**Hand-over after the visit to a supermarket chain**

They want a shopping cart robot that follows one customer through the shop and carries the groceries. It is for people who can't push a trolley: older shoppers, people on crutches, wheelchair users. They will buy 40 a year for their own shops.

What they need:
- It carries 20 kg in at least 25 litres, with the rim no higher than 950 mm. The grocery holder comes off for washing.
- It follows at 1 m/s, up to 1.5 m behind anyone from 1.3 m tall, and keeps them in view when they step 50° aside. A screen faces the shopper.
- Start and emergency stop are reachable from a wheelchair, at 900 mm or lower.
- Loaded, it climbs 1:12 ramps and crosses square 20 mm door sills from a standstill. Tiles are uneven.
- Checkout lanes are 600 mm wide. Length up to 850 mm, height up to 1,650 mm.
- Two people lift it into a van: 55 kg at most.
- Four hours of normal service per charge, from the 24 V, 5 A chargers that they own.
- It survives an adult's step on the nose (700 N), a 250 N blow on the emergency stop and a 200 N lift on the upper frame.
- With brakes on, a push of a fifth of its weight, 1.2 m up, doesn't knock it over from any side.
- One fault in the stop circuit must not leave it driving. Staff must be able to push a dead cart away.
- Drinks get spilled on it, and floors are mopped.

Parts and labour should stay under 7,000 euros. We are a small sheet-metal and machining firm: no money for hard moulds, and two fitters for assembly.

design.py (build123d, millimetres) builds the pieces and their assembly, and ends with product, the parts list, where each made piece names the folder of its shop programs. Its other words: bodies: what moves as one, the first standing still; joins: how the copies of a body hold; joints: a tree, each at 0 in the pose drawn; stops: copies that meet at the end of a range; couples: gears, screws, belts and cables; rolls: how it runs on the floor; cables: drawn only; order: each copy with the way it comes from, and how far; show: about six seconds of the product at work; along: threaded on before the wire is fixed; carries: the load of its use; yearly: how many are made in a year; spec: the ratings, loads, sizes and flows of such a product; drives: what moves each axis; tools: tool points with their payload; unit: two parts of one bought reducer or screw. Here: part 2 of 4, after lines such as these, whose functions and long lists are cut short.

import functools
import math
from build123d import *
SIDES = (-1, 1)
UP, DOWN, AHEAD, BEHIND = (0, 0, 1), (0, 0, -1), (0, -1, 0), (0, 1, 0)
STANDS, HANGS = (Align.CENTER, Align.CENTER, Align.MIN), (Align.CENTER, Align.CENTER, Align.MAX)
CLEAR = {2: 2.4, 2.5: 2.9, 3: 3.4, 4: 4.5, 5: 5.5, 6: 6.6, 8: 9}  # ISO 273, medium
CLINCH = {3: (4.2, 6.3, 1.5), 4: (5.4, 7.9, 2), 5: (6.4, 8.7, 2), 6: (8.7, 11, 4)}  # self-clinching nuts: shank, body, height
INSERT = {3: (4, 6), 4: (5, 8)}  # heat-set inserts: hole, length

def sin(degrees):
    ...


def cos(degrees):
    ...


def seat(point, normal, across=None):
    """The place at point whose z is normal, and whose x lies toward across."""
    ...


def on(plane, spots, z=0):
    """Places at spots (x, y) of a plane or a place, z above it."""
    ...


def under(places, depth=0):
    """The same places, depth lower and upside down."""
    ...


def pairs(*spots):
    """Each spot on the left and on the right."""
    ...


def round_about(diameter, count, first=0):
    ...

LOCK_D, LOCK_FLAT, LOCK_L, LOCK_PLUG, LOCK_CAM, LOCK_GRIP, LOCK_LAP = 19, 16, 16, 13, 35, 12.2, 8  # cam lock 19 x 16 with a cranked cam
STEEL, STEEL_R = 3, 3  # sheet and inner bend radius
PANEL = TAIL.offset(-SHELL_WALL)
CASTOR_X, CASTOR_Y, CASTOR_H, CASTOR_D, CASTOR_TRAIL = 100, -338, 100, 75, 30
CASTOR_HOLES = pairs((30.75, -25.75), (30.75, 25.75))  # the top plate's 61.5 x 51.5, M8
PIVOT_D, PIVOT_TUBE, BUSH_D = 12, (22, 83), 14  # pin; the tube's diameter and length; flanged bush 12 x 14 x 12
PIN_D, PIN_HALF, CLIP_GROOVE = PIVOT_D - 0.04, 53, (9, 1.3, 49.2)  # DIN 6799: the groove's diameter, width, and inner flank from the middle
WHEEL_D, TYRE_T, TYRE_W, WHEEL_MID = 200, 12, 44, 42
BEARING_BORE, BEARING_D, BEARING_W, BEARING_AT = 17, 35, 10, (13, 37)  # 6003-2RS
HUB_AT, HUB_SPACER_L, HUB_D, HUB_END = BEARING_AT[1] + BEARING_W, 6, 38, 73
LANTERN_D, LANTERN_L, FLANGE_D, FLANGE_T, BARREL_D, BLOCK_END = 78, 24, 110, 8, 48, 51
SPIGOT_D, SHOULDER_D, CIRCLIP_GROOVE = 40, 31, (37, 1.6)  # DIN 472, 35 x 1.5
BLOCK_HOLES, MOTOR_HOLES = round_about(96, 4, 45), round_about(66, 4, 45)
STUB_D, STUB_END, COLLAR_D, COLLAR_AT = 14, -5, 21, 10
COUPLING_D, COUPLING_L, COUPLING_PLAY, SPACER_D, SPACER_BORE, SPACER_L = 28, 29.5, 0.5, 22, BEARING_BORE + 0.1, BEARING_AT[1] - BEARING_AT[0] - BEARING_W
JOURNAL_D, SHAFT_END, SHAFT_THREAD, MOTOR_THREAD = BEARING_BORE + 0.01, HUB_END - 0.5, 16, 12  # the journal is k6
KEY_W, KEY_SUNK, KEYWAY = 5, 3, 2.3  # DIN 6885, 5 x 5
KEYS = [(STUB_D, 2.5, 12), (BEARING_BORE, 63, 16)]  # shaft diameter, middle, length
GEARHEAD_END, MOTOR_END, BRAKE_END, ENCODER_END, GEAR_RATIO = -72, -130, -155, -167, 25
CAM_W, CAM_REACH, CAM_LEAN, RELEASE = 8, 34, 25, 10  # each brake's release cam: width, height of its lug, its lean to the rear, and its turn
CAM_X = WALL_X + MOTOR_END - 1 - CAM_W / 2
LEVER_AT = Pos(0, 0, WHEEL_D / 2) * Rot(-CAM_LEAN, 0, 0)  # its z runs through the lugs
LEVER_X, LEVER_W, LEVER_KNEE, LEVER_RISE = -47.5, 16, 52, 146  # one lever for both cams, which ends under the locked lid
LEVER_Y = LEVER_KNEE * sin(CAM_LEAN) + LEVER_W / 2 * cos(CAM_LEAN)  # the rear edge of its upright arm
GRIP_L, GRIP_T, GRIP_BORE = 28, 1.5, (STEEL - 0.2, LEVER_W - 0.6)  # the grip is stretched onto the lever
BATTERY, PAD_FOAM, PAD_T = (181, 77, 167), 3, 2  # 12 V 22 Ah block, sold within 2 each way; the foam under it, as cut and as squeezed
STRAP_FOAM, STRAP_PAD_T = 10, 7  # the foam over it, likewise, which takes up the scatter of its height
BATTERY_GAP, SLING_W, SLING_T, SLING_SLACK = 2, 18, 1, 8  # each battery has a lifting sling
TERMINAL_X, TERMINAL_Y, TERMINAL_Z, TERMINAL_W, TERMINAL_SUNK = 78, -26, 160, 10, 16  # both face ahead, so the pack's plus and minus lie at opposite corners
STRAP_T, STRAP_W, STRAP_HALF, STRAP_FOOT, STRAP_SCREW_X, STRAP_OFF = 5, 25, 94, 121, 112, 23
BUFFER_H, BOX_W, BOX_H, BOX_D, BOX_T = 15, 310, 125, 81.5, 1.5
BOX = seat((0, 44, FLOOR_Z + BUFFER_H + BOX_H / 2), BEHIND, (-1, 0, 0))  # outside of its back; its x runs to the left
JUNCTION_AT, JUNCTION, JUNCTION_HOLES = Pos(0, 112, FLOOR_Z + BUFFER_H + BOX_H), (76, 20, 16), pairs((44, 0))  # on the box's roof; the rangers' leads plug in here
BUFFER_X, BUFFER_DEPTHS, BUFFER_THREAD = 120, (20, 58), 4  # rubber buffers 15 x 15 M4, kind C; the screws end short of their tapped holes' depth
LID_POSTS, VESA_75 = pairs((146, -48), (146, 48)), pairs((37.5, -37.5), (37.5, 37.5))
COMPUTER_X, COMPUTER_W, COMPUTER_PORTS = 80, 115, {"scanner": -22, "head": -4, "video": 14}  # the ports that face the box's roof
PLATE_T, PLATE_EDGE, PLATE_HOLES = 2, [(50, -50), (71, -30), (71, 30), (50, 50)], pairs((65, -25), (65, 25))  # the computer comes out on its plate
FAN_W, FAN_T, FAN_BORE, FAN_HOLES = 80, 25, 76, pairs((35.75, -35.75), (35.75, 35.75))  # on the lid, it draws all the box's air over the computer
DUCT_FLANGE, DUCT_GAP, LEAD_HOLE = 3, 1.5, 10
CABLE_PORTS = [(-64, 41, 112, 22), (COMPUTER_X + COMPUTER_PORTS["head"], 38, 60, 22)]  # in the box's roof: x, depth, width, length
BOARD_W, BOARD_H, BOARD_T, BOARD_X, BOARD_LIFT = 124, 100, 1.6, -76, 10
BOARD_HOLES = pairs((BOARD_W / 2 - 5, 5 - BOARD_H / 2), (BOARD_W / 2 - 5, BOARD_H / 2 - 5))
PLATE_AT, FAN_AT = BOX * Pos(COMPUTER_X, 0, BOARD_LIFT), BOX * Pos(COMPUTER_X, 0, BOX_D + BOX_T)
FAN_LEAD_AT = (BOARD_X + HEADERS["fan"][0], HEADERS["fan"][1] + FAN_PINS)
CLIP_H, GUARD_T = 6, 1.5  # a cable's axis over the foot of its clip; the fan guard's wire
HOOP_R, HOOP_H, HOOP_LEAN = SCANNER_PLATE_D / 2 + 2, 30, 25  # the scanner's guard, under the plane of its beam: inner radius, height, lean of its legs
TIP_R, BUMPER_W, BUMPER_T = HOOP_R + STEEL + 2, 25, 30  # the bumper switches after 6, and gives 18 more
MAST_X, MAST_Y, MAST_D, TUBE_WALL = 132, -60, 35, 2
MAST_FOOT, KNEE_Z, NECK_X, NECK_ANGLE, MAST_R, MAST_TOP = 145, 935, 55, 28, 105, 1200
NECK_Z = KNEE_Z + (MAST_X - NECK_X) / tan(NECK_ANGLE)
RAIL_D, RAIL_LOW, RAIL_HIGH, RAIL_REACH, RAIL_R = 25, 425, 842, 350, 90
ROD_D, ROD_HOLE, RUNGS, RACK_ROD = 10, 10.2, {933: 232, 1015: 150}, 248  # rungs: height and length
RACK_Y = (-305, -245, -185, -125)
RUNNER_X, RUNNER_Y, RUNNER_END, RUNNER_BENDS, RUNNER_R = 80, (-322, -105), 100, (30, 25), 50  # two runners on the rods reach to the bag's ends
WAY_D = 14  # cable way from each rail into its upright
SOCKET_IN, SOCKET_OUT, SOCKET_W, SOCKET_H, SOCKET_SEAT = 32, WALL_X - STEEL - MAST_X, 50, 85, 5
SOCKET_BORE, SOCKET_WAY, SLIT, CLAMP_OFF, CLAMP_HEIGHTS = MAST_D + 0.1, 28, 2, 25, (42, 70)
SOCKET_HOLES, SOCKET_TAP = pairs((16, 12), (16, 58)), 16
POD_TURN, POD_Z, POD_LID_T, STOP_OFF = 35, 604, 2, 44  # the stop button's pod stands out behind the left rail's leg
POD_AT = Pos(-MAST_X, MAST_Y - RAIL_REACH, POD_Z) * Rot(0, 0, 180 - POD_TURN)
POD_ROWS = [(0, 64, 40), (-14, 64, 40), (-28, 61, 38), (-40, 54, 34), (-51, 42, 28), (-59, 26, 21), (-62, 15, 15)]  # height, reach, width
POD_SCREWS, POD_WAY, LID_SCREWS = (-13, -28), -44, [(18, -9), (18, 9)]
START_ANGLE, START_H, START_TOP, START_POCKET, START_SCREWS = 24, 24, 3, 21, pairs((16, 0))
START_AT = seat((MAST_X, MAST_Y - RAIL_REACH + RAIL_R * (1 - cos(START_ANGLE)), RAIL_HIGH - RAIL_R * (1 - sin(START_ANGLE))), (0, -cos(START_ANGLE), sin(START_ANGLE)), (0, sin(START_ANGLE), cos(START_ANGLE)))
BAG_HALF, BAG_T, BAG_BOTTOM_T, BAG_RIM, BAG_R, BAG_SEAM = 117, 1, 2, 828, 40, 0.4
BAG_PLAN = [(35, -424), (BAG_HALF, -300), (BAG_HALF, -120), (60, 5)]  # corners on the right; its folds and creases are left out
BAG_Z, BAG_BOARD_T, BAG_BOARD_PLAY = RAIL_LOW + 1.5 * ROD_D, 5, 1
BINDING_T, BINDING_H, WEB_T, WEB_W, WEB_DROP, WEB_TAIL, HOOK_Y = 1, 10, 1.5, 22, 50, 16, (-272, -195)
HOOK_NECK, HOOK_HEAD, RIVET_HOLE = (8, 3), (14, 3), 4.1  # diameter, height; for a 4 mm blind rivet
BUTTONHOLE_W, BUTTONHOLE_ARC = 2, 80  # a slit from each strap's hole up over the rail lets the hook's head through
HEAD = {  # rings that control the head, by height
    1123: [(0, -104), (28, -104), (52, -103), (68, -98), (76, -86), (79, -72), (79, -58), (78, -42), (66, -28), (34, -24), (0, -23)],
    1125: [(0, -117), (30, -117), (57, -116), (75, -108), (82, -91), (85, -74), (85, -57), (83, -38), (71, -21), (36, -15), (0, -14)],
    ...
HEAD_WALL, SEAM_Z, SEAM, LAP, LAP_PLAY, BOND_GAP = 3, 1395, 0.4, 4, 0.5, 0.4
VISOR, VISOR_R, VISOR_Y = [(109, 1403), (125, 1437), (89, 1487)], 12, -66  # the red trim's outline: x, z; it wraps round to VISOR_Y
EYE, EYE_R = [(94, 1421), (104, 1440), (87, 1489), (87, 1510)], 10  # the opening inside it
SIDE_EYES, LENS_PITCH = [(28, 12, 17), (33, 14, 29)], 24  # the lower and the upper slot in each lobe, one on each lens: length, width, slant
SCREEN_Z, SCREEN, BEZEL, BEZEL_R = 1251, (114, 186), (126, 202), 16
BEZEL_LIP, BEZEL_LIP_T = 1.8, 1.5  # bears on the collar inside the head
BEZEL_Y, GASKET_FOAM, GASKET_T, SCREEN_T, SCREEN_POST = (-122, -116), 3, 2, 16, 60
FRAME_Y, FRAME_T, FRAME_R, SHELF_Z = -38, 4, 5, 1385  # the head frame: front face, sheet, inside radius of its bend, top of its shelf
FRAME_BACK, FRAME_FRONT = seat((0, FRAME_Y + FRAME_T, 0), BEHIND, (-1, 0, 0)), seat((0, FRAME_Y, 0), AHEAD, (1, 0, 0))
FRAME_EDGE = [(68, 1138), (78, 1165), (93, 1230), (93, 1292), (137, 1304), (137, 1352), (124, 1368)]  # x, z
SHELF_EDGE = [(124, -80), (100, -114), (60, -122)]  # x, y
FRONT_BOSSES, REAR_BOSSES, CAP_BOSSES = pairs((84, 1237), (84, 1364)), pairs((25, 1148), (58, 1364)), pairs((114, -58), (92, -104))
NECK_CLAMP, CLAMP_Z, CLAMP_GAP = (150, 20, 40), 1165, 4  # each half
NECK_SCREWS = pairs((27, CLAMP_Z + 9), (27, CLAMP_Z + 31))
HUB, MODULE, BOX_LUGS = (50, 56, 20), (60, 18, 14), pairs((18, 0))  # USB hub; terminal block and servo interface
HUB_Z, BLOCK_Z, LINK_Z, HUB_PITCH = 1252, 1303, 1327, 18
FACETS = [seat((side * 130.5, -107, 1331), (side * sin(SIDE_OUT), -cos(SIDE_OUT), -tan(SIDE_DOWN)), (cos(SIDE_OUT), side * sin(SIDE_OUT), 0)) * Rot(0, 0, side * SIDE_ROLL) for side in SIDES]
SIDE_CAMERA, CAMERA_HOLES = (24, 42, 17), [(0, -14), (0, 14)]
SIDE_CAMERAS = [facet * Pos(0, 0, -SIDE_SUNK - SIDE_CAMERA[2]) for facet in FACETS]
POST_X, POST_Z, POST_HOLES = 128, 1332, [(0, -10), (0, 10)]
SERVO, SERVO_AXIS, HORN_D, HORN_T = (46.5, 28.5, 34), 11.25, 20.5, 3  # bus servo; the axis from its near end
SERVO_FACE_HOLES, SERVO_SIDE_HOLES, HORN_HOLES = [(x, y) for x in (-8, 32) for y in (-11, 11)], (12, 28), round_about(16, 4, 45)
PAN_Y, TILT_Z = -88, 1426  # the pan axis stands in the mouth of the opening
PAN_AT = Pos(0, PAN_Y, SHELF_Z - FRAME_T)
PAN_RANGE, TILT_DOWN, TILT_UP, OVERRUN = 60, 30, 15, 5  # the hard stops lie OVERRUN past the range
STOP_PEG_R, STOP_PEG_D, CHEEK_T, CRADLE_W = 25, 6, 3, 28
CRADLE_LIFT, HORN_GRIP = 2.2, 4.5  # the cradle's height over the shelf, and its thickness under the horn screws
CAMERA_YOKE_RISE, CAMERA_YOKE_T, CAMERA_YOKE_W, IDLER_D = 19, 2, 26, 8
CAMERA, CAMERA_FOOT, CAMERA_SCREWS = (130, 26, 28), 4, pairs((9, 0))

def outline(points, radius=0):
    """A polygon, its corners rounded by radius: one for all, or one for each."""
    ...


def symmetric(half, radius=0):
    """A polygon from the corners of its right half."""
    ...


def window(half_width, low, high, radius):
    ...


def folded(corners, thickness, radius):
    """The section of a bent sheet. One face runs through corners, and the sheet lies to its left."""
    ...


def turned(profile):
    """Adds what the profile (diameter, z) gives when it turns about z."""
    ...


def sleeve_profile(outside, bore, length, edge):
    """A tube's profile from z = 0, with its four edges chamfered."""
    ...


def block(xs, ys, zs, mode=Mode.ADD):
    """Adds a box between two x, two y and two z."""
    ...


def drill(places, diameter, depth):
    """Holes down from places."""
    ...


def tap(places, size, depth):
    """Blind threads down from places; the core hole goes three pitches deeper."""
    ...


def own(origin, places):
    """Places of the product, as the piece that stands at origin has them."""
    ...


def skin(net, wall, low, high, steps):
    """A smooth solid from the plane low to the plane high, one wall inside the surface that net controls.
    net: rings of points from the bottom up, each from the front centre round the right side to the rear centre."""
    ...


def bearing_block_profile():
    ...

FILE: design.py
def make_bearing_block():
    outside, inside = bearing_block_profile()
    with BuildPart() as housing:
        turned(outside + inside)
        drill(on(Plane.XY, BLOCK_HOLES, FLANGE_T), CLEAR[6], FLANGE_T)
        tap(under(on(Plane.XY, MOTOR_HOLES), LANTERN_L), 4, MOTOR_THREAD)
    return housing.part


def wheel_shaft_profile():
    stub, journal, hub, end = STUB_D - 0.02, JOURNAL_D, BEARING_BORE - 0.02, SHAFT_END  # stub and hub seat g6
    return [(0, STUB_END), (stub - 1, STUB_END), (stub, STUB_END + 0.5), (stub, COLLAR_AT), (COLLAR_D, COLLAR_AT), (COLLAR_D, BEARING_AT[0]), (journal, BEARING_AT[0]),
            (journal, HUB_AT), (hub, HUB_AT + 0.5), (hub, end - 0.5), (hub - 1, end), (0, end)]


def key_place(diameter, middle):
    """The floor of a shaft's keyway."""
    return seat((diameter / 2 - KEY_SUNK, 0, middle), (1, 0, 0), UP)


def make_wheel_shaft():
    with BuildPart() as shaft:
        turned(wheel_shaft_profile())
        for diameter, middle, length in KEYS:
            with BuildSketch(key_place(diameter, middle)):
                SlotOverall(length, KEY_W)
            extrude(amount=KEY_W, mode=Mode.SUBTRACT)
        tap([Pos(0, 0, SHAFT_END)], 6, SHAFT_THREAD)
    return shaft.part


def make_spacer(length):
    """Between the bearings, or between the outer bearing and the wheel's hub."""
    with BuildPart() as spacer:
        turned(sleeve_profile(SPACER_D, SPACER_BORE, length, 0.3))
    return spacer.part


def make_coupling():
    with BuildPart() as coupling:
        turned(sleeve_profile(COUPLING_D, STUB_D, COUPLING_L, 0.5))
        block((0, STUB_D / 2 + KEYWAY), (-KEY_W / 2, KEY_W / 2), (0, COUPLING_L), Mode.SUBTRACT)
    return coupling.part


def make_release_lever():
    """Screwed to the cams of both brakes. Pulled to the rear, it frees the wheels."""
    side_view = LEVER_AT.inverse() * Pos(0, 0, WHEEL_D / 2) * Plane.YZ.location
    start, knee = (Vector(LEVER_W / 2, height).rotate(Axis.Z, -CAM_LEAN) for height in (CAM_REACH - 4, LEVER_KNEE))
    with BuildPart() as lever:
        extrude(Plane.XZ * folded([(LEVER_X - STEEL / 2, 300), (LEVER_X - STEEL / 2, CAM_REACH), (CAM_X + 7, CAM_REACH)], STEEL, STEEL_R), 200, both=True)
        extrude(side_view * folded([start, knee, (LEVER_Y, LEVER_RISE)], LEVER_W, 10), 60, both=True, mode=Mode.INTERSECT)
        drill(on(Plane.XY, pairs((CAM_X, 0)), CAM_REACH + STEEL), CLEAR[4], STEEL)
    return lever.part


# Battery and electronics


def strap_line(inside=0):
    """The strap's corners, that far into its thickness."""
    top, leg = PAD_T + BATTERY[2] + STRAP_PAD_T + inside, STRAP_HALF + inside
    return [(-STRAP_FOOT, inside), (-leg, inside), (-leg, top), (leg, top), (leg, inside), (STRAP_FOOT, inside)]


def make_battery_strap():
    with BuildPart() as strap:
        extrude(Plane.XZ * folded(strap_line(), STRAP_T, STRAP_T), STRAP_W / 2, both=True)
        drill(on(Plane.XY, pairs((STRAP_SCREW_X, 0)), STRAP_T), CLEAR[5], STRAP_T)
    return strap.part


def make_battery_pad():
    with BuildPart() as pad:
        extrude(window(BATTERY[0] / 2, -STRAP_W / 2, STRAP_W / 2, 3), PAD_FOAM)
    return pad.part


def make_strap_pad():
    with BuildPart() as pad:
        extrude(window(BATTERY[0] / 2 - 5, -STRAP_W / 2, STRAP_W / 2, 3), STRAP_FOAM)
    return pad.part


def make_electronics_box():
    w, h, corner = BOX_W / 2, BOX_H / 2, 2 * BOX_T + 2
    with BuildPart() as box:
        extrude(Plane.YZ * folded([(-h, BOX_D), (-h, 0), (h, 0), (h, BOX_D)], BOX_T, BOX_T), w - corner, both=True)
        extrude(Plane.XZ * folded([(-w, BOX_D), (-w, 0), (w, 0), (w, BOX_D)], BOX_T, BOX_T), h - corner, both=True)
        drill(on(Plane.XY, LID_POSTS, BOX_T), CLEAR[4], BOX_T)
        drill(on(Plane.XY, [(BOARD_X + x, y) for x, y in BOARD_HOLES] + [(COMPUTER_X + x, y) for x, y in PLATE_HOLES], BOX_T), CLINCH[3][0], BOX_T)
        drill([seat((x, -h, depth), AHEAD) for x, depth in pairs(*[(BUFFER_X, depth) for depth in BUFFER_DEPTHS])], CLEAR[4], BOX_T)
        drill(own(BOX, on(JUNCTION_AT, JUNCTION_HOLES)), CLINCH[3][0], BOX_T)
        roof = Plane((0, h, 0), (1, 0, 0), AHEAD)
        with BuildSketch(roof):
            for x, depth, width, length in CABLE_PORTS:
                with Locations((x, depth)):
                    RectangleRounded(width, length, 6)
            with Locations(*pairs(*[(BUFFER_X, depth) for depth in BUFFER_DEPTHS])):
                Circle(4)  # the driver reaches the buffers' screws
        extrude(amount=BOX_T, mode=Mode.SUBTRACT)
        with BuildSketch(*[seat((side * w, 0, BOX_D / 2), (side, 0, 0), UP) for side in SIDES]):
            with GridLocations(8, 48, 7, 2):
                SlotOverall(42, 5, rotation=90)  # air inlets
        extrude(amount=-BOX_T, mode=Mode.SUBTRACT)
    return box.part


def make_box_lid():
    with BuildPart() as lid:
        extrude(window(BOX_W / 2, -BOX_H / 2, BOX_H / 2, 4), BOX_T)
        drill(on(Plane.XY, LID_POSTS + [(COMPUTER_X + x, y) for x, y in FAN_HOLES], BOX_T), CLEAR[4], BOX_T)
        drill([Pos(COMPUTER_X, 0, BOX_T)], FAN_BORE, BOX_T)
        drill([Pos(*FAN_LEAD_AT, BOX_T)], LEAD_HOLE, BOX_T)
    return lid.part


def make_computer_plate():
    with BuildPart() as plate:
        extrude(symmetric(PLATE_EDGE, 5), PLATE_T)
        drill(on(Plane.XY, VESA_75, PLATE_T), CLEAR[4], PLATE_T)
        drill(on(Plane.XY, PLATE_HOLES, PLATE_T), CLEAR[3], PLATE_T)
    return plate.part


DUCT_AT = FAN_AT * Pos(0, 0, FAN_T)


def make_fan_duct():
    """Leads the warm air from the fan to the grille in the service cover."""
    with BuildPart() as duct:
        extrude(window(FAN_W / 2 + 1, -FAN_W / 2 - 1, FAN_W / 2 + 1, 5), DUCT_FLANGE)
        Cylinder(FAN_W / 2, 60, align=STANDS)
        drill([Pos(0, 0, 60)], FAN_BORE, 60)
        with GridLocations(11, 0, 6, 1):
            Box(1.6, FAN_W, DUCT_FLANGE, align=STANDS)  # bars keep fingers out while the cover is off
        drill(on(Plane.XY, FAN_HOLES, DUCT_FLANGE), CLEAR[4], DUCT_FLANGE)
        split(bisect_by=Plane(DUCT_AT.inverse() * PANEL.offset(-DUCT_GAP).location), keep=Keep.BOTTOM)
    return duct.part


def make_control_board():
    with BuildPart() as board:
        extrude(window(BOARD_W / 2, -BOARD_H / 2, BOARD_H / 2, 0), BOARD_T)
        drill(on(Plane.XY, BOARD_HOLES, BOARD_T), 3.2, BOARD_T)
    return board.part


# Tube frame; each tube has its origin on its upright's axis, on the floor


def bent_tube(corners, diameter, radius):
    with BuildPart() as tube:
        with BuildLine() as path:
            FilletPolyline(*corners, radius=radius)
        with BuildSketch(Plane(corners[0], z_dir=Vector(corners[1]) - Vector(corners[0]))):
            Circle(diameter / 2)
            Circle(diameter / 2 - TUBE_WALL, mode=Mode.SUBTRACT)
        sweep(path=path.wire())
    return tube.part


def mast_place(side):
    return Pos(side * MAST_X, MAST_Y, 0)


def make_socket(side):
    with BuildPart() as socket:
        block((-side * SOCKET_IN, side * SOCKET_OUT), (-SOCKET_W / 2, SOCKET_W / 2), (0, SOCKET_H))
        with Locations((0, 0, SOCKET_H)):
            Cone(SOCKET_BORE / 2, SOCKET_BORE / 2 + 1, 1, align=HANGS, mode=Mode.SUBTRACT)
        drill([Pos(0, 0, SOCKET_H)], SOCKET_BORE, SOCKET_H - SOCKET_SEAT)
        drill([Pos(0, 0, SOCKET_H)], SOCKET_WAY, SOCKET_H)
        block((-side * SOCKET_IN, 0), (-SLIT / 2, SLIT / 2), (0, SOCKET_H), Mode.SUBTRACT)
        clamps = [seat((-side * CLAMP_OFF, SOCKET_W / 2, z), BEHIND) for z in CLAMP_HEIGHTS]
        drill(clamps, 6, SOCKET_W)
        drill(clamps, CLEAR[6], SOCKET_W / 2)
        tap(on(seat((side * SOCKET_OUT, 0, 0), (side, 0, 0), (0, side, 0)), SOCKET_HOLES), 6, SOCKET_TAP)
    return socket.part


def upright_path(side):
    inward = side * (NECK_X - MAST_X)
    return [(0, 0, MAST_FOOT), (0, 0, KNEE_Z), (inward, 0, NECK_Z), (inward, 0, MAST_TOP)]


def upright_holes(side):
    """Place, diameter and depth of each hole."""
    rungs = [(seat((side * (length / 2 - 12 - MAST_X), 0, z), (-side, 0, 0)), ROD_HOLE, 16) for z, length in RUNGS.items()]
    return rungs + [(seat((0, -MAST_D / 2, z), AHEAD), WAY_D, 10) for z in (RAIL_LOW, RAIL_HIGH)]


def make_upright(side):
    with BuildPart() as upright:
        add(bent_tube(upright_path(side), MAST_D, MAST_R))
        for place, diameter, depth in upright_holes(side):
            drill([place], diameter, depth)
    return upright.part


RAIL_PATH = [(0, -8, RAIL_LOW), (0, -RAIL_REACH, RAIL_LOW), (0, -RAIL_REACH, RAIL_HIGH), (0, -8, RAIL_HIGH)]


def hook_places(side):
    return [seat((side * (MAST_X + RAIL_D / 2), y, RAIL_HIGH), (side, 0, 0), UP) for y in HOOK_Y]


def pod_screw_places(x):
    return [POD_AT * seat((x, 0, z), (-1, 0, 0)) for z in POD_SCREWS]


def rail_holes(side):
    """Place, diameter and depth of each hole: for the rack, the hooks' rivets, the pod's screws and their heads, and the button's cable."""
    holes = [(seat((side * (MAST_X - RAIL_D / 2), y, RAIL_LOW), (-side, 0, 0)), ROD_HOLE, 6) for y in RACK_Y] + [(place, RIVET_HOLE, 6) for place in hook_places(side)]
    if side < 0:
        holes += [(place, *size) for place in pod_screw_places(-RAIL_D / 2) for size in ((CLEAR[4], RAIL_D + 2), (8, 6))] + [(POD_AT * seat((RAIL_D / 2, 0, POD_WAY), (1, 0, 0)), 10, 8)]
    else:
        holes += [(place, 2.3, 7) for place in on(START_AT, START_SCREWS, RAIL_D / 2)] + [(START_AT * Pos(0, 0, RAIL_D / 2), 13, 9)]
    return [(mast_place(side).inverse() * place, diameter, depth) for place, diameter, depth in holes]


def make_side_rail(side):
    with BuildPart() as rail:
        add(bent_tube(RAIL_PATH, RAIL_D, RAIL_R))
        drill([Pos(0, 0, MAST_TOP)], MAST_D, MAST_TOP)  # both ends are coped to the upright
        for place, diameter, depth in rail_holes(side):
            drill([place], diameter, depth)
    return rail.part


def make_rod(length):
    with BuildPart() as rod:
        Cylinder(ROD_D / 2, length, rotation=(0, 90, 0))
    return rod.part


def runner_path():
    ends = [(-RUNNER_END * sin(angle), y + way * RUNNER_END * cos(angle), 0) for y, way, angle in zip(RUNNER_Y, SIDES, RUNNER_BENDS)]
    return [ends[0], *[(0, y, 0) for y in RUNNER_Y], ends[1]]


def make_rack_runner():
    """Lies across the rack's rods, and follows one side of the bag."""
    corners = runner_path()
    with BuildPart() as runner:
        with BuildLine() as path:
            FilletPolyline(*corners, radius=RUNNER_R)
        with BuildSketch(Plane(corners[0], z_dir=Vector(corners[1]) - Vector(corners[0]))):
            Circle(ROD_D / 2)
        sweep(path=path.wire())
    return runner.part


def pod_section(z, reach, width):
    with BuildSketch(Plane.XY.offset(z)) as section:
        with Locations((reach / 2 - 2, 0)):
            SlotOverall(reach + 4, width)
    return section.sketch


def make_stop_pod():
    with BuildPart() as pod:
        loft([pod_section(*row) for row in POD_ROWS])
        with BuildPart(mode=Mode.SUBTRACT):  # room for the contacts
            loft([pod_section(z + 2 * (z > POD_WAY - 10) * (k in (0, 4)), reach - 2.5, width - 5) for k, (z, reach, width) in enumerate(POD_ROWS[:5])])
            split(bisect_by=Plane.YZ.offset(24))
        split(bisect_by=Plane.YZ.offset(6))
        drill([Pos(0, 0, 1)], RAIL_D, 80)
        drill([seat((0, 0, z), (-1, 0, 0)) for z in POD_SCREWS], INSERT[4][0], 26)
        drill([seat((0, 0, POD_WAY), (-1, 0, 0))], 8, 28)
        drill(on(Plane.XY, LID_SCREWS), INSERT[3][0], INSERT[3][1] + 2)
    return pod.part


def make_pod_lid():
    with BuildPart() as lid:
        extrude(pod_section(*POD_ROWS[0]), POD_LID_T)
        split(bisect_by=Plane.YZ.offset(6))
        drill([Pos(0, 0, POD_LID_T)], RAIL_D + 0.4, POD_LID_T)
        drill([Pos(STOP_OFF, 0, POD_LID_T)], 16.2, POD_LID_T)  # 16 mm stop button
        drill(on(Plane.XY, LID_SCREWS, POD_LID_T), CLEAR[3], POD_LID_T)
    return lid.part


def make_start_pod():
    with BuildPart() as pod:
        for z, length, width in ((6, 50, 27), (START_H, 45, 25)):
            with BuildSketch(Plane.XY.offset(z)):
                SlotOverall(length, width)
        loft()
        fillet(pod.edges().group_by(Axis.Z)[-1], 2)
        with Locations((0, 0, -RAIL_R)):
            Torus(RAIL_R, RAIL_D / 2, rotation=(90, 0, 0), mode=Mode.SUBTRACT)
        drill([Pos(0, 0, START_H)], 12.3, START_TOP)  # 12 mm push button
        drill([Pos(0, 0, START_H - START_TOP)], START_POCKET, START_H)  # room for its nut and a 14 mm socket
        drill(on(Plane.XY, START_SCREWS, START_H), 3.2, START_H)
        drill(on(Plane.XY, START_SCREWS, START_H), 6, 4)
    return pod.part


# Bag


def bag_line():
    """The corners of the bag's wall, from the seam at the back round to it again."""
    right = [(BAG_SEAM / 2, BAG_PLAN[-1][1])] + BAG_PLAN[::-1]
    return [(-x, y) for x, y in right] + right[::-1]


def bag_outline(margin=0):
    with BuildSketch() as sketch:
        add(symmetric(BAG_PLAN, BAG_R))
        if margin:
            offset(amount=margin)
    return sketch.sketch


def make_bag_wall():
    with BuildPart() as wall:
        extrude(folded(bag_line(), BAG_T, BAG_R - BAG_T), BAG_RIM - BAG_Z - BAG_BOTTOM_T)
    return wall.part


def make_bag_bottom():
    with BuildPart() as bottom:
        extrude(bag_outline(), BAG_BOTTOM_T)
    return bottom.part


def make_bag_board():
    """Lies in the bag's bottom and spreads the load onto the runners; it comes out to be wiped."""
    with BuildPart() as board:
        extrude(bag_outline(-BAG_T - BAG_BOARD_PLAY), BAG_BOARD_T)
        drill([Pos(0, RUNNER_Y[1], BAG_BOARD_T)], 22, BAG_BOARD_T)  # for a finger
    return board.part


def make_bag_binding():
    """Tape folded over the rim."""
    with BuildPart() as binding:
        for outside, inside, top, mode in ((BINDING_T, -BAG_T - BINDING_T, BINDING_T, Mode.ADD), (0, -BAG_T, 0, Mode.SUBTRACT)):
            with BuildSketch(Plane.XY.offset(top)):
                add(bag_outline(outside))
                add(bag_outline(inside), mode=Mode.SUBTRACT)
            extrude(amount=-BINDING_H - top, mode=mode)
    return binding.part


def make_bag_strap():
    """Webbing from the bag's rim over the rail to a hook; the origin lies on the rail's axis, x outward."""
    with BuildPart() as strap:
        with BuildSketch(Plane.XZ):
            Circle(RAIL_D / 2 + WEB_T)
            Circle(RAIL_D / 2, mode=Mode.SUBTRACT)
            split(bisect_by=Plane.XZ, keep=Keep.BOTTOM)
            for side, length in zip(SIDES, (WEB_DROP, WEB_TAIL)):
                with Locations((side * (RAIL_D + WEB_T) / 2, -length / 2)):
                    Rectangle(WEB_T, length)
        extrude(amount=WEB_W / 2, both=True)
        drill([seat((RAIL_D / 2 + WEB_T, 0, 0), (1, 0, 0))], HOOK_NECK[0] + 0.2, 4)
        extrude(Plane.XZ * outline([(0, 0), (RAIL_D, 0), (RAIL_D * cos(BUTTONHOLE_ARC), RAIL_D * sin(BUTTONHOLE_ARC))]), BUTTONHOLE_W / 2, both=True, mode=Mode.SUBTRACT)
    return strap.part


def bag_hook_profile():
    (neck, length), (head, height) = HOOK_NECK, HOOK_HEAD
    return [(RIVET_HOLE, 0), (neck, 0), (neck, length), (head, length), (head, length + height - 1), (head - 2, length + height), (RIVET_HOLE, length + height)]


def make_bag_hook():
    with BuildPart() as hook:
        turned(bag_hook_profile())
    return hook.part


# Head; its shells and its frame are drawn where they stand on the robot


@functools.cache
def head_skin(wall=0):
    return skin([[(x, y, z) for x, y in half] for z, half in HEAD.items()], wall, Plane.XY.offset(min(HEAD) + wall), Plane.XY.offset(max(HEAD) - wall), 2)


def head_slice(wall, ys, zs):
    """What lies one wall inside the head's skin, between two y and two z."""
    with BuildPart() as part:
        add(head_skin(wall))
        block((-200, 200), ys, zs, Mode.INTERSECT)
    return part.part


def rooted(sketch, amount):
    """A boss or collar: the sketch, extruded until it ends inside the head's wall."""
    with BuildPart() as part:
        extrude(sketch, amount)
        add(head_skin(HEAD_WALL / 3), mode=Mode.INTERSECT)
    return part.part


def circles(places, diameter):
    with BuildSketch(*places) as sketch:
        Circle(diameter / 2)
    return sketch.sketch


def bezel_outline(margin=0):
    return window(BEZEL[0] / 2 + margin, -BEZEL[1] / 2 - margin, BEZEL[1] / 2 + margin, BEZEL_R + margin)


def screen_plane(y):
    return Plane((0, y, SCREEN_Z), (1, 0, 0), AHEAD)


def make_head_front():
    with BuildPart() as front:
        add(head_slice(0, (-200, MAST_Y - SEAM / 2), (0, SEAM_Z - SEAM / 2)))
        add(head_skin(HEAD_WALL), mode=Mode.SUBTRACT)
        add(head_slice((HEAD_WALL - LAP_PLAY) / 2, (MAST_Y - LAP - SEAM, 0), (0, SEAM_Z)), mode=Mode.SUBTRACT)  # lap joint
        add(rooted(screen_plane(BEZEL_Y[1] - BEZEL_LIP_T) * bezel_outline(3), 20))
        extrude(screen_plane(BEZEL_Y[1] - BEZEL_LIP_T) * bezel_outline(BEZEL_LIP + BOND_GAP), -8, mode=Mode.SUBTRACT)
        add(rooted(circles(on(FRAME_FRONT, FRONT_BOSSES), 10), 110))
        extrude(screen_plane(BEZEL_Y[1] + 1) * bezel_outline(BOND_GAP), 30, mode=Mode.SUBTRACT)
        drill(under(on(FRAME_FRONT, FRONT_BOSSES)), INSERT[4][0], INSERT[4][1] + 2)
        for side, facet in zip(SIDES, FACETS):
            with BuildSketch(facet):
                for lens, (length, width, slant) in zip(SIDES, SIDE_EYES):
                    with Locations((0, lens * LENS_PITCH / 2)):
                        RectangleRounded(length, width, 5, rotation=side * slant)
            extrude(amount=9, both=True, mode=Mode.SUBTRACT)
        drill(on(Plane.XY, pairs((NECK_X, MAST_Y)), min(HEAD) + 10), MAST_D + 1, 12)
    return front.part

def make_head_rear():
    with BuildPart() as rear:
        add(head_slice(0, (MAST_Y - LAP, 100), (0, SEAM_Z - SEAM / 2)))
        with BuildPart(mode=Mode.SUBTRACT):  # lap joint
            block((-200, 200), (MAST_Y - 2 * LAP, MAST_Y + SEAM / 2), (0, SEAM_Z))
            add(head_skin((HEAD_WALL + LAP_PLAY) / 2), mode=Mode.SUBTRACT)
        add(head_skin(HEAD_WALL), mode=Mode.SUBTRACT)
        add(rooted(circles(on(FRAME_BACK, REAR_BOSSES), 12), 90))
        drill(under(on(FRAME_BACK, REAR_BOSSES)), CLEAR[3], 4)
        drill(under(on(FRAME_BACK, REAR_BOSSES, 3)), 7.5, 90)
        drill(on(Plane.XY, pairs((NECK_X, MAST_Y)), min(HEAD) + 10), MAST_D + 1, 12)
        with BuildSketch(Plane.XZ.offset(10)):
            with Locations((0, 1300)):
                with GridLocations(0, 10, 1, 5):
                    SlotOverall(70, 4)  # vents
        extrude(amount=-50, mode=Mode.SUBTRACT)
    return rear.part


def visor_outline(margin=0):
    with BuildSketch(Plane.XZ.offset(-VISOR_Y)) as sketch:
        add(symmetric(VISOR, VISOR_R))
        if margin:
            offset(amount=margin)
    return sketch.sketch


def make_head_cap():
    with BuildPart() as cap:
        add(head_slice(0, (-200, 100), (SEAM_Z + SEAM / 2, 1600)))
        add(head_skin(HEAD_WALL), mode=Mode.SUBTRACT)
        with BuildSketch(Plane.XY.offset(SEAM_Z + 1), mode=Mode.PRIVATE) as arms:  # each boss hangs on an arm from the wall
            for x, y in CAP_BOSSES:
                SlotCenterPoint((x * 1.3, MAST_Y + (y - MAST_Y) * 1.3), (x, y), 9)
        add(rooted(arms.sketch, 5))
        with Locations(*on(Plane.XY, CAP_BOSSES, SHELF_Z)):
            Cylinder(5, SEAM_Z + 7 - SHELF_Z, align=STANDS)
        drill(under(on(Plane.XY, CAP_BOSSES, SHELF_Z)), INSERT[4][0], INSERT[4][1] + 2)
        extrude(visor_outline(), 80, mode=Mode.SUBTRACT)
    return cap.part


def make_visor_trim():
    with BuildPart() as trim:
        extrude(Pos(0, 0, -BOND_GAP) * visor_outline(-BOND_GAP), 80)  # it stands on the opening's lower edge
        add(head_skin(0.6), mode=Mode.INTERSECT)
        for z, half_width, reach in ((SEAM_Z, 136, 84), (1425, 116, 68), (max(HEAD), 88, 60)):  # room for the camera
            with BuildSketch(Pos(0, -46, z)):
                Ellipse(half_width, reach)
        loft(ruled=True, mode=Mode.SUBTRACT)
        flare = [(x + 12, z - 14 * (k == 0)) for k, (x, z) in enumerate(EYE)]  # the opening widens toward the front
        loft([Plane.XZ.offset(y) * symmetric(half, [EYE_R, EYE_R, 0, 0]) for y, half in ((60, EYE), (112, EYE), (142, flare))], ruled=True, mode=Mode.SUBTRACT)
    return trim.part


def make_screen_bezel():
    with BuildPart() as bezel:
        extrude(bezel_outline(), BEZEL_Y[1] - BEZEL_Y[0])
        extrude(bezel_outline(BEZEL_LIP), BEZEL_LIP_T)
        extrude(window(SCREEN[0] / 2, -SCREEN[1] / 2, SCREEN[1] / 2, 10), 10, mode=Mode.SUBTRACT)
        chamfer(bezel.faces().sort_by(Axis.Z)[-1].inner_wires()[0].edges(), 3)
    return bezel.part


def make_screen_gasket():
    with BuildPart() as gasket:
        extrude(bezel_outline(-0.5), GASKET_FOAM)
        extrude(window(SCREEN[0] / 2 + 1, -SCREEN[1] / 2 - 1, SCREEN[1] / 2 + 1, 11), GASKET_FOAM, mode=Mode.SUBTRACT)
    return gasket.part


def frame_spots():
    """The screws that pass the head frame's back, by their size."""
    lugs = [(x, z) for z in (HUB_Z, BLOCK_Z, LINK_Z) for x, _ in BOX_LUGS]
    return {3: lugs + pairs(*[(POST_X, POST_Z + z) for _, z in POST_HOLES]), 4: FRONT_BOSSES + [(x, SCREEN_Z + z) for x, z in VESA_75], 6: NECK_SCREWS}


def make_head_frame():
    back, top = FRAME_Y + FRAME_T, SHELF_Z
    with BuildPart() as frame:
        extrude(Plane.YZ * folded([(back, FRAME_EDGE[0][1] - 1), (back, top), (SHELF_EDGE[-1][1], top)], FRAME_T, FRAME_R), 150, both=True)
        extrude(Plane.XZ * symmetric(FRAME_EDGE + [(FRAME_EDGE[-1][0], top + 1)], [5] * len(FRAME_EDGE) + [0]), 200, both=True, mode=Mode.INTERSECT)
        for side in SIDES:
            corner = [(side * x, y) for x, y in [(SHELF_EDGE[0][0] + 1, SHELF_EDGE[0][1]), *SHELF_EDGE, (SHELF_EDGE[0][0] + 1, SHELF_EDGE[-1][1])]]
            extrude(Plane.XY.offset(top) * outline(corner), -FRAME_T, mode=Mode.SUBTRACT)
            extrude(Plane.XZ * Pos(side * 63, 0) * window(16, 1258, 1348, 8), 50, mode=Mode.SUBTRACT)  # cable windows
        for size, spots in frame_spots().items():
            drill(on(FRAME_BACK, spots), CLEAR[size], FRAME_T)
        drill(on(FRAME_BACK, REAR_BOSSES), CLINCH[3][0], FRAME_T)
        drill(on(Plane.XY, CAP_BOSSES, top), CLEAR[4], FRAME_T)
        drill([PAN_AT * Pos(0, 0, FRAME_T)], HORN_D + 1, FRAME_T)
        drill(on(PAN_AT, SERVO_FACE_HOLES, FRAME_T), CLEAR[2.5], FRAME_T)
        with BuildSketch(PAN_AT):  # the pan stop's slot
            with BuildLine(mode=Mode.PRIVATE) as arc:
                CenterArc((0, 0), STOP_PEG_R, -90 - PAN_RANGE - OVERRUN, 2 * (PAN_RANGE + OVERRUN))
            SlotArc(arc.wire(), STOP_PEG_D + 1)
        extrude(amount=FRAME_T, both=True, mode=Mode.SUBTRACT)
    return frame.part


def make_neck_clamp(hole):
    """One half of the clamp on the uprights' tops. The origin lies between the tubes, and the half on its -y side."""
    length, thickness, height = NECK_CLAMP
    with BuildPart() as half:
        block((-length / 2, length / 2), (-CLAMP_GAP / 2 - thickness, -CLAMP_GAP / 2), (0, height))
        drill(on(Plane.XY, pairs((NECK_X, 0)), MAST_TOP - CLAMP_Z), MAST_D, height)
        drill(on(Plane.XY, pairs((NECK_X, 0)), height), SOCKET_WAY, height)
        drill([seat((x, 0, z - CLAMP_Z), BEHIND) for x, z in NECK_SCREWS], hole, 30)
    return half.part


def camera_post_place(side):
    return seat((side * POST_X, FRAME_Y, POST_Z), AHEAD, (1, 0, 0))


def make_camera_post(side):
    """Holds an obstacle camera turned outward and down."""
    camera = camera_post_place(side).inverse() * SIDE_CAMERAS[side > 0]
    with BuildPart() as post:
        with BuildSketch(Plane.XY, Plane.XY.offset(10)):
            Rectangle(11, 32)
        with BuildSketch(camera * Pos(side * 8, 0, -2)):
            Rectangle(7, 32)
        loft(ruled=True)
        with BuildSketch(camera):
            RectangleRounded(*SIDE_CAMERA[:2], 3)
        extrude(amount=-4)
        drill(on(camera, CAMERA_HOLES), CLEAR[3], 4)
        drill(under(on(Plane.XY, POST_HOLES)), INSERT[3][0], INSERT[3][1] + 2)
    return post.part


def cradle_screw_places():
    return [seat((0, PAN_Y + side * (SERVO[1] / 2 + CHEEK_T), TILT_Z - drop), (0, side, 0)) for side in SIDES for drop in SERVO_SIDE_HOLES]


CRADLE_AT = PAN_AT * Pos(0, 0, HORN_T)


def make_pan_cradle():
    """Stands on the pan horn and holds the tilt servo. The tops of its cheeks stop the tilt, and its peg the pan."""
    axis, outside = TILT_Z - CRADLE_AT.position.Z, SERVO[1] / 2 + CHEEK_T
    underside, floor = FRAME_T - HORN_T + CRADLE_LIFT, axis - SERVO[0] + SERVO_AXIS - 0.2
    with BuildPart() as cradle:
        Cylinder(HORN_D / 2, floor, align=STANDS)
        block((-CRADLE_W / 2, CRADLE_W / 2), (-outside, outside), (underside, floor))
        for side, angle in zip(SIDES, (TILT_DOWN + OVERRUN, TILT_UP + OVERRUN)):
            block((-CRADLE_W / 2, CRADLE_W / 2), (side * SERVO[1] / 2, side * outside), (underside, axis + (CAMERA_YOKE_RISE - outside * sin(angle)) / cos(angle)))
        block((-5, 5), (-STOP_PEG_R - 4, -outside), (underside, floor))
        with Locations((0, -STOP_PEG_R, floor)):
            Cylinder(STOP_PEG_D / 2, floor + HORN_T - 0.4, align=HANGS)
        drill(on(Plane.XY, HORN_HOLES, floor), CLEAR[2], floor)
        drill(on(Plane.XY, HORN_HOLES, floor), 4.4, floor - HORN_GRIP)
        drill(own(CRADLE_AT, cradle_screw_places()), CLEAR[2.5], CHEEK_T)
    return cradle.part


def make_camera_yoke():
    half, top = SERVO[2] / 2 + HORN_T + CAMERA_YOKE_T, CAMERA_YOKE_RISE + CAMERA_YOKE_T
    with BuildPart() as yoke:
        extrude(Plane.XZ * folded([(half, -20), (half, top), (-half, top), (-half, -20)], CAMERA_YOKE_T, CAMERA_YOKE_T), CAMERA_YOKE_W / 2, both=True)
        extrude(Plane.YZ * symmetric([(CAMERA_YOKE_W / 2, -CAMERA_YOKE_W / 2), (CAMERA_YOKE_W / 2, top + 1)], [10, 0]), half + 1, both=True, mode=Mode.INTERSECT)
        drill(on(seat((half, 0, 0), (1, 0, 0), DOWN), HORN_HOLES), CLEAR[2], CAMERA_YOKE_T)
        drill([seat((-half, 0, 0), (-1, 0, 0))], IDLER_D + 0.2, CAMERA_YOKE_T)
        drill(on(Plane.XY, CAMERA_SCREWS, top), CLEAR[3], CAMERA_YOKE_T)
    return yoke.part


def idler_bush_profile():
    neck = HORN_T + CAMERA_YOKE_T + 0.3
    return [(3.2, 0), (IDLER_D - 0.6, 0), (IDLER_D, 0.3), (IDLER_D, neck), (12, neck), (12, neck + 1.7), (3.2, neck + 1.7)]


def make_idler_bush():
    with BuildPart() as bush:
        turned(idler_bush_profile())
    return bush.part


# Standard parts

HEADS = {  # diameter of the head, width of the hexagon socket
    "ISO4762": {2: (3.8, 1.5), 3: (5.5, 2.5), 4: (7, 3), 5: (8.5, 4), 6: (10, 5)},
    "ISO7380": {2.5: (4.7, 1.5), 3: (5.7, 2), 4: (7.6, 2.5), 5: (9.5, 3), 6: (10.5, 4), 8: (14, 5)},
}


def hexagon(z, across_flats, height, mode=Mode.ADD):
    with BuildSketch(Plane.XY.offset(z)) as sketch:
        RegularPolygon(across_flats / 2, 6, major_radius=False)
    extrude(sketch.sketch, height, mode=mode)


@functools.cache
def make_screw(standard, d, length):
    head, key = HEADS[standard][d]
    height = d if standard == "ISO4762" else 0.55 * d
    with BuildPart() as screw:
        if standard == "ISO4762":
            turned([(0, 0), (head, 0), (head, 0.9 * d), (head - 0.2 * d, d), (0, d)])
        else:
            with BuildSketch(Plane.XZ):
                with BuildLine():
                    Polyline((0.37 * d, height), (0, height), (0, 0), (head / 2, 0), (head / 2, 0.08 * d))
                    RadiusArc((head / 2, 0.08 * d), (0.37 * d, height), -0.8 * d)
                make_face()
            revolve(axis=Axis.Z)
        turned([(0, 0), (d, 0), (d, 0.1 * d - length), (0.8 * d, -length), (0, -length)])
        hexagon(height, key, -0.55 * height, Mode.SUBTRACT)
    return screw.part


def make_tapping_screw(d, length):
    head, height = 1.9 * d, 0.8 * d
    with BuildPart() as screw:
        turned([(0, -length), (0.2 * d, -length), (d, 0.8 * d - length), (d, 0), (head, 0), (head, 0.6 * height), (0.65 * head, height), (0, height)])
        with Locations((0, 0, height)):
            with PolarLocations(0, 2, angular_range=180):
                Box(d, d / 4, height, mode=Mode.SUBTRACT)
    return screw.part


def make_blind_rivet():
    """As set, through a hook and the rail's wall."""
    back = -HOOK_NECK[1] - HOOK_HEAD[1] - TUBE_WALL - 0.2
    with BuildPart() as rivet:
        turned([(0, back - 4), (4.3, back - 4), (5.8, back - 1.6), (5.6, back - 0.3), (4, back), (4, 0), (8.4, 0), (8.4, 0.6), (5.4, 1.4), (2.5, 1.7), (2.5, 0.5), (0, 0.5)])
    return rivet.part


def make_hole_plug():
    with BuildPart() as plug:
        turned([(0, 0), (5.9, 0), (5.9, -8), (6.9, -8), (8.6, -3.1), (7.9, -2.9), (7.9, 0), (11, 0), (11, 1.2), (8, 1.5), (0, 1.5)])
        with Locations((0, 0, -0.8)):
            with PolarLocations(0, 2, angular_range=180):
                Box(10, 1.3, 8, align=HANGS, mode=Mode.SUBTRACT)  # slots between the fingers
    return plug.part


def make_cable_clip():
    """The cable runs along its x."""
    with BuildPart() as clip:
        extrude(window(8, -8, 8, 2), 2)
        block((-3, 3), (-3.5, 3.5), (2, CLIP_H + 3.5))
        drill([seat((3, 0, CLIP_H), (1, 0, 0))], 4.2, 6)
    return clip.part


def make_tube_grommet():
    """Lines the cable way at an upright's end; its small lip lies inside the tube, at -z."""
    way = SOCKET_WAY
    with BuildPart() as grommet:
        turned([(way - 5, -1.5), (way, -1.5), (way + 1.5, 0), (way, 0), (way, SOCKET_SEAT), (way + 5, SOCKET_SEAT), (way + 4, SOCKET_SEAT + 2), (way - 5, SOCKET_SEAT + 2)])
    return grommet.part


def make_nut(d, across_flats, height, collar=0):
    with BuildPart() as nut:
        hexagon(0, across_flats, height)
        if collar:
            turned([(0, height), (0.94 * across_flats, height), (0.8 * across_flats, height + collar), (0, height + collar)])
        drill([Pos(0, 0, height + collar)], d, height + collar)
    return nut.part


def make_ring(outside, bore, low, high):
    """A washer, spacer, standoff or bearing ring."""
    with BuildPart() as ring:
        turned([(bore, low), (outside, low), (outside, high), (bore, high)])
    return ring.part


def make_insert(d):
    return make_ring(INSERT[d][0], d, -INSERT[d][1], 0)


def make_clinch_nut(d):
    shank, body, height = CLINCH[d]
    with BuildPart() as nut:
        turned([(d, -0.9), (shank, -0.9), (shank, 0), (body, 0), (body, height), (d, height)])
    return nut.part


def make_lid_post():
    with BuildPart() as post:
        hexagon(0, 7, BOX_D - BOX_T)
        drill([Pos(0, 0, BOX_D - BOX_T), Rot(180, 0, 0)], 4, 10)
    return post.part


def make_key(length):
    with BuildPart() as key:
        with BuildSketch():
            SlotOverall(length, KEY_W)
        extrude(amount=KEY_W)
    return key.part


def make_circlip():
    outer = CIRCLIP_GROOVE[0] / 2
    with BuildPart() as ring:
        with BuildSketch():
            Circle(outer)
            with Locations((0, -0.7)):
                Circle(outer - 2.7, mode=Mode.SUBTRACT)
            with Locations(*pairs((5.6, -14.6))):
                Circle(2.7)
                Circle(1.25, mode=Mode.SUBTRACT)
            Rectangle(6.8, 2 * outer, align=(Align.CENTER, Align.MAX), mode=Mode.SUBTRACT)
        extrude(amount=1.5)
    return ring.part


def make_e_clip():
    with BuildPart() as clip:
        with BuildSketch():
            Circle(9.25)
            Circle(CLIP_GROOVE[0] / 2, mode=Mode.SUBTRACT)
            Rectangle(7.6, 10, align=(Align.CENTER, Align.MAX), mode=Mode.SUBTRACT)
        extrude(amount=1.1)
    return clip.part


def make_pivot_bush():
    with BuildPart() as bush:
        turned([(PIVOT_D, -11), (BUSH_D - 0.4, -11), (BUSH_D, -10.4), (BUSH_D, 0), (20, 0), (20, 1), (PIVOT_D, 1)])
    return bush.part


def make_shoulder_screw():
    with BuildPart() as screw:
        turned([(0, -11), (6, -11), (6, -2.6), (4.6, -2.6), (4.6, 0), (8, 0), (8, 16), (13, 16), (13, 21.5), (0, 21.5)])
        hexagon(21.5, 4, -3.3, Mode.SUBTRACT)
    return screw.part


def make_buffer():
    with BuildPart() as buffer:
        Cylinder(7.5, BUFFER_H, align=STANDS)
        drill([Pos(0, 0, BUFFER_H), Rot(180, 0, 0)], 4, BUFFER_THREAD)
    return buffer.part


def make_lead_grommet():
    with BuildPart() as grommet:
        turned([(6, -2), (LEAD_HOLE + 3, -2), (LEAD_HOLE + 3, 0), (LEAD_HOLE, 0), (LEAD_HOLE, BOX_T), (LEAD_HOLE + 3, BOX_T), (LEAD_HOLE + 3, BOX_T + 2), (6, BOX_T + 2)])
    return grommet.part


def make_scanner_bumper():
    """A foam half ring with a switching strip in it, which isn't drawn."""
    inside = HOOP_R + STEEL
    with BuildPart() as bumper:
        revolve(Plane.XZ * outline([(inside, -BUMPER_W / 2), (inside + BUMPER_T, -BUMPER_W / 2), (inside + BUMPER_T, BUMPER_W / 2), (inside, BUMPER_W / 2)], [0, 8, 8, 0]), -Axis.Z, 180)
    return bumper.part


def make_lever_grip():
    """The origin is the middle of the lever's end."""
    with BuildPart() as grip:
        extrude(Plane.XY.offset(GRIP_T) * window(STEEL / 2 + GRIP_T, -LEVER_W / 2 - GRIP_T, LEVER_W / 2 + GRIP_T, 2), -GRIP_L - GRIP_T)
        fillet(grip.edges().group_by(Axis.Z)[-1], 1.4)
        Box(*GRIP_BORE, GRIP_L, align=HANGS, mode=Mode.SUBTRACT)
    return grip.part


def make_grommet(width, length):
    """Lines a cable port of that size."""
    with BuildPart() as grommet:
        for margin, low, high, mode in ((2, -BOX_T - 1, -BOX_T, Mode.ADD), (0, -BOX_T, 0, Mode.ADD), (2, 0, 1, Mode.ADD), (-1.5, -BOX_T - 1, 1, Mode.SUBTRACT)):
            with BuildSketch(Plane.XY.offset(low)):
                RectangleRounded(width + 2 * margin, length + 2 * margin, 6 + margin)
            extrude(amount=high - low, mode=mode)
    return grommet.part


def make_lock_barrel():
    with BuildPart() as barrel:
        turned([(LOCK_PLUG + 0.1, -LOCK_L), (LOCK_D, -LOCK_L), (LOCK_D, 0), (23, 0), (23, 1.5), (21, 2.5), (LOCK_PLUG + 0.1, 2.5)])
        for side in SIDES:
            block((-LOCK_D, LOCK_D), (side * LOCK_FLAT / 2, side * LOCK_D), (-LOCK_L, 0), Mode.SUBTRACT)
    return barrel.part


def make_lock_plug():
    with BuildPart() as plug:
        turned([(0, -LOCK_L - 0.2), (LOCK_PLUG, -LOCK_L - 0.2), (LOCK_PLUG, 2.5), (0, 2.5)])
        block((-1.15, 1.15), (-3.9, 3.9), (-14, 2.5), Mode.SUBTRACT)  # keyway; the staff keep the key
    return plug.part


def make_lock_cam():
    """With the screw that holds it on the plug."""
    root = -LOCK_L - 0.2
    with BuildPart() as cam:
        extrude(Plane.XZ * outline([(-8, root), (10, root), (10, -LOCK_GRIP), (LOCK_CAM, -LOCK_GRIP), (LOCK_CAM, -LOCK_GRIP - 2), (12, -LOCK_GRIP - 2), (12, root - 2), (-8, root - 2)]), 8, both=True)
        extrude(outline([(-8, -8), (LOCK_CAM, -8), (LOCK_CAM, 8), (-8, 8)], [7, 3, 3, 7]), -2 * LOCK_L, mode=Mode.INTERSECT)
        hexagon(root - 2, 8, -3.5)
    return cam.part


# Bought units of the running gear


def make_castor_plate():
    with BuildPart() as plate:
        extrude(window(38.5, -33.5, 33.5, 6), -2.5)
        drill(on(Plane.XY, CASTOR_HOLES), 8.2, 2.5)
        turned([(0, -2.5), (36, -2.5), (46, -6.6), (10, -6.6), (10, -14.2), (14.8, -14.2), (9.6, -16.6), (0, -16.6)])  # upper race and king pin
    return plate.part


def castor_axle():
    return seat((0, CASTOR_TRAIL, CASTOR_D / 2 - CASTOR_H), (1, 0, 0), UP)


def make_castor_fork():
    crown = -11.5
    with BuildPart() as fork:
        extrude(Plane.XZ * folded([(18.5, -CASTOR_H), (18.5, crown), (-18.5, crown), (-18.5, -CASTOR_H)], 2.5, 3.5), CASTOR_D, both=True)
        side_view = [(-25, crown + 1), (-25, crown - 9), (CASTOR_TRAIL - 4, -77), (CASTOR_TRAIL + 14, -70), (25, crown + 1)]
        extrude(Plane.YZ * outline(side_view, [0, 4, 10, 10, 0]), 30, both=True, mode=Mode.INTERSECT)
        turned([(0, crown), (50, crown), (46, crown + 4.5), (0, crown + 4.5)])  # lower race
        drill([Pos(0, 0, 0)], 10.2, 20)
        with Locations(castor_axle()):
            Cylinder(4, 50)
        for side in SIDES:  # the axle bolt's head and nut
            with BuildSketch(castor_axle() * Pos(0, 0, side * 18.5)):
                RegularPolygon(6.5, 6, major_radius=False)
            extrude(amount=side * 5)
    return fork.part


def make_castor_wheel():
    half = [(18, 15.8), (18, 5), (50, 5), (52, 12.5), (CASTOR_D, 12.5)]
    with BuildPart() as wheel:
        turned([(8.2, 15.8), *half, *[(d, -z) for d, z in half[::-1]], (8.2, -15.8)])
        fillet(wheel.edges().filter_by(GeomType.CIRCLE).group_by(SortBy.RADIUS)[-1], 4)
    return wheel.part


def make_wheel_centre():
    rim, inner, outer, nose = WHEEL_D - 2 * TYRE_T, WHEEL_MID - TYRE_W / 2, WHEEL_MID + TYRE_W / 2, HUB_AT + HUB_SPACER_L
    with BuildPart() as wheel:
        turned([(BEARING_BORE + 1, nose), (HUB_D, nose), (44, 56), (rim - 10, 56), (rim - 8, inner), (rim, inner), (rim, outer),
                (rim - 10, outer), (rim - 14, 62), (44, 62), (HUB_D, HUB_END), (BEARING_BORE, HUB_END), (BEARING_BORE, nose + 0.5)])
        drill(on(Plane.XY, round_about(108, 6, 30), HUB_END), 36, HUB_END - nose)
        block((0, BEARING_BORE / 2 + KEYWAY), (-KEY_W / 2, KEY_W / 2), (nose, HUB_END), Mode.SUBTRACT)
    return wheel.part


def make_tyre():
    with BuildPart() as tyre:
        add(make_ring(WHEEL_D, WHEEL_D - 2 * TYRE_T, WHEEL_MID - TYRE_W / 2, WHEEL_MID + TYRE_W / 2))
        fillet(tyre.edges().filter_by(GeomType.CIRCLE).group_by(SortBy.RADIUS)[-1], 8)
    return tyre.part


def make_gearhead_case():
    face = -LANTERN_L
    with BuildPart() as case:
        turned([(17.4, face + 3), (SPIGOT_D - 0.04, face + 3), (SPIGOT_D - 0.04, face), (76, face), (76, face - 6), (54, face - 6), (54, GEARHEAD_END), (11, GEARHEAD_END),
                (11, GEARHEAD_END + 3), (45, GEARHEAD_END + 3), (45, face - 14), (17.4, face - 14)])
        drill(on(Plane.XY, MOTOR_HOLES, face), CLEAR[4], 6)
    return case.part


def make_gearhead_output():
    """The planet carrier with its keyed shaft; the planets aren't drawn."""
    shoulder, end = COLLAR_AT - COUPLING_L - COUPLING_PLAY, STUB_END - 0.5
    with BuildPart() as output:
        turned([(0, end), (STUB_D - 1, end), (STUB_D - 0.02, end - 0.5), (STUB_D - 0.02, shoulder), (17.2, shoulder), (17.2, -LANTERN_L - 14.2), (44, -LANTERN_L - 14.2),
                (44, GEARHEAD_END + 3.2), (10.4, GEARHEAD_END + 3.2), (10.4, GEARHEAD_END + 15), (0, GEARHEAD_END + 15)])
        with BuildSketch(key_place(STUB_D, (shoulder + end) / 2)):
            SlotOverall(12, KEY_W)
        extrude(amount=KEY_W)
    return output.part


MOTOR_SOCKET, BRAKE_SOCKET, ENCODER_SOCKET = (36, -112), (29, -145), (24, -161)  # radius and z of each plug's face, on top


def make_motor_stator():
    with BuildPart() as stator:
        turned([(8.2, GEARHEAD_END), (57, GEARHEAD_END), (57, MOTOR_END), (8.2, MOTOR_END), (8.2, MOTOR_END + 8), (29, MOTOR_END + 8), (29, GEARHEAD_END - 8), (8.2, GEARHEAD_END - 8)])
        block((26, MOTOR_SOCKET[0]), (-7, 7), (MOTOR_SOCKET[1] - 10, MOTOR_SOCKET[1] + 10))
    return stator.part


def make_motor_rotor():
    """Sun gear, shaft, magnets, brake disc and code disc."""
    with BuildPart() as rotor:
        turned([(0, GEARHEAD_END + 14), (10, GEARHEAD_END + 14), (10, GEARHEAD_END + 0.5), (8, GEARHEAD_END + 0.5), (8, GEARHEAD_END - 8.2), (28, GEARHEAD_END - 8.2), (28, MOTOR_END + 8.2),
                (8, MOTOR_END + 8.2), (8, MOTOR_END - 0.2), (34, MOTOR_END - 0.2), (34, MOTOR_END - 4), (6, MOTOR_END - 4), (6, BRAKE_END - 5), (26, BRAKE_END - 5), (26, BRAKE_END - 6), (0, BRAKE_END - 6)])
    return rotor.part


def make_motor_brake():
    with BuildPart() as brake:
        turned([(36, MOTOR_END), (46, MOTOR_END), (46, BRAKE_END), (7, BRAKE_END), (7, MOTOR_END - 4.2), (36, MOTOR_END - 4.2)])
        block((21, BRAKE_SOCKET[0]), (-4, 4), (BRAKE_SOCKET[1] - 4, BRAKE_SOCKET[1] + 4))
    return brake.part


def make_brake_cam():
    """The brake's hand release. The balls by which it lifts the armature, its detents and its switch aren't drawn."""
    with BuildPart() as cam:
        Cylinder(26, CAM_W)
        block((0, CAM_REACH), (-6, 6), (-CAM_W / 2, CAM_W / 2))
        drill([Pos(0, 0, CAM_W)], 46.2, 2 * CAM_W)
        drill([seat((CAM_REACH, 0, 0), (1, 0, 0))], 4, 9)
    return cam.part


def make_motor_encoder():
    with BuildPart() as encoder:
        turned([(32, BRAKE_END), (36, BRAKE_END), (36, ENCODER_END + 1), (34, ENCODER_END), (0, ENCODER_END), (0, ENCODER_END + 2), (32, ENCODER_END + 2)])
        block((16.5, ENCODER_SOCKET[0]), (-6, 6), (ENCODER_SOCKET[1] - 3, ENCODER_SOCKET[1] + 3))
    return encoder.part


# Bought electrics


def make_battery():
    length, width, height = BATTERY
    floor, half = height - TERMINAL_SUNK, TERMINAL_W / 2
    with BuildPart() as battery:
        extrude(window(length / 2, -width / 2, width / 2, 3), height)
        for side in SIDES:  # the M5 terminals stand in two sunk corners
            block((side * (TERMINAL_X - 14), side * length), (TERMINAL_Y + 12, -width), (floor, height), Mode.SUBTRACT)
            block((side * (TERMINAL_X - half), side * (TERMINAL_X + half)), (TERMINAL_Y - half, TERMINAL_Y + half), (floor, height - 2))
    return battery.part


def make_terminal_boot():
    """The lead leaves along its x."""
    half = TERMINAL_W / 2
    with BuildPart() as boot:
        extrude(outline([(-8, -8), (12, -8), (12, 8), (-8, 8)], 3), TERMINAL_SUNK)
        block((-half, half), (-half, half), (0, TERMINAL_SUNK - 2), Mode.SUBTRACT)
        drill([seat((12, 0, TERMINAL_Z - BATTERY[2] + TERMINAL_SUNK), (1, 0, 0))], 4.4, 12)
    return boot.part


def make_battery_sling():
    half, top = BATTERY[0] / 2, BATTERY[2] + SLING_SLACK
    with BuildPart() as sling:
        with BuildSketch(Plane.XZ):
            add(symmetric([(half + SLING_T, -SLING_T), (half + SLING_T, top + SLING_T)], [SLING_T, SLING_SLACK + SLING_T]))
            add(symmetric([(half, 0), (half, top)], [0, SLING_SLACK]), mode=Mode.SUBTRACT)
        extrude(amount=SLING_W / 2, both=True)
    return sling.part


def make_lugged_unit(size, holes):
    """A relay, contactor, resistor, cut-off or fuse holder: a case of that size on a foot with two holes."""
    width, length, height = size
    with BuildPart() as unit:
        extrude(window(width / 2, holes[0][1] - 5, holes[1][1] + 5, 3), 3)
        extrude(window(width / 2, -length / 2, length / 2, 2), height - 6)
        extrude(window(width / 2, 8 - length / 2, length / 2 - 8, 2), height)  # terminals lie on the two steps
        drill(on(Plane.XY, holes, 3), CLEAR[3], 3)
    return unit.part


RELAY, CONTACTOR, RESISTOR, FUSE_HOLDER, CUTOFF = (22.5, 92, 80), (36, 52, 50), (16, 28, 15), (18, 54, 22), (24, 54, 22)
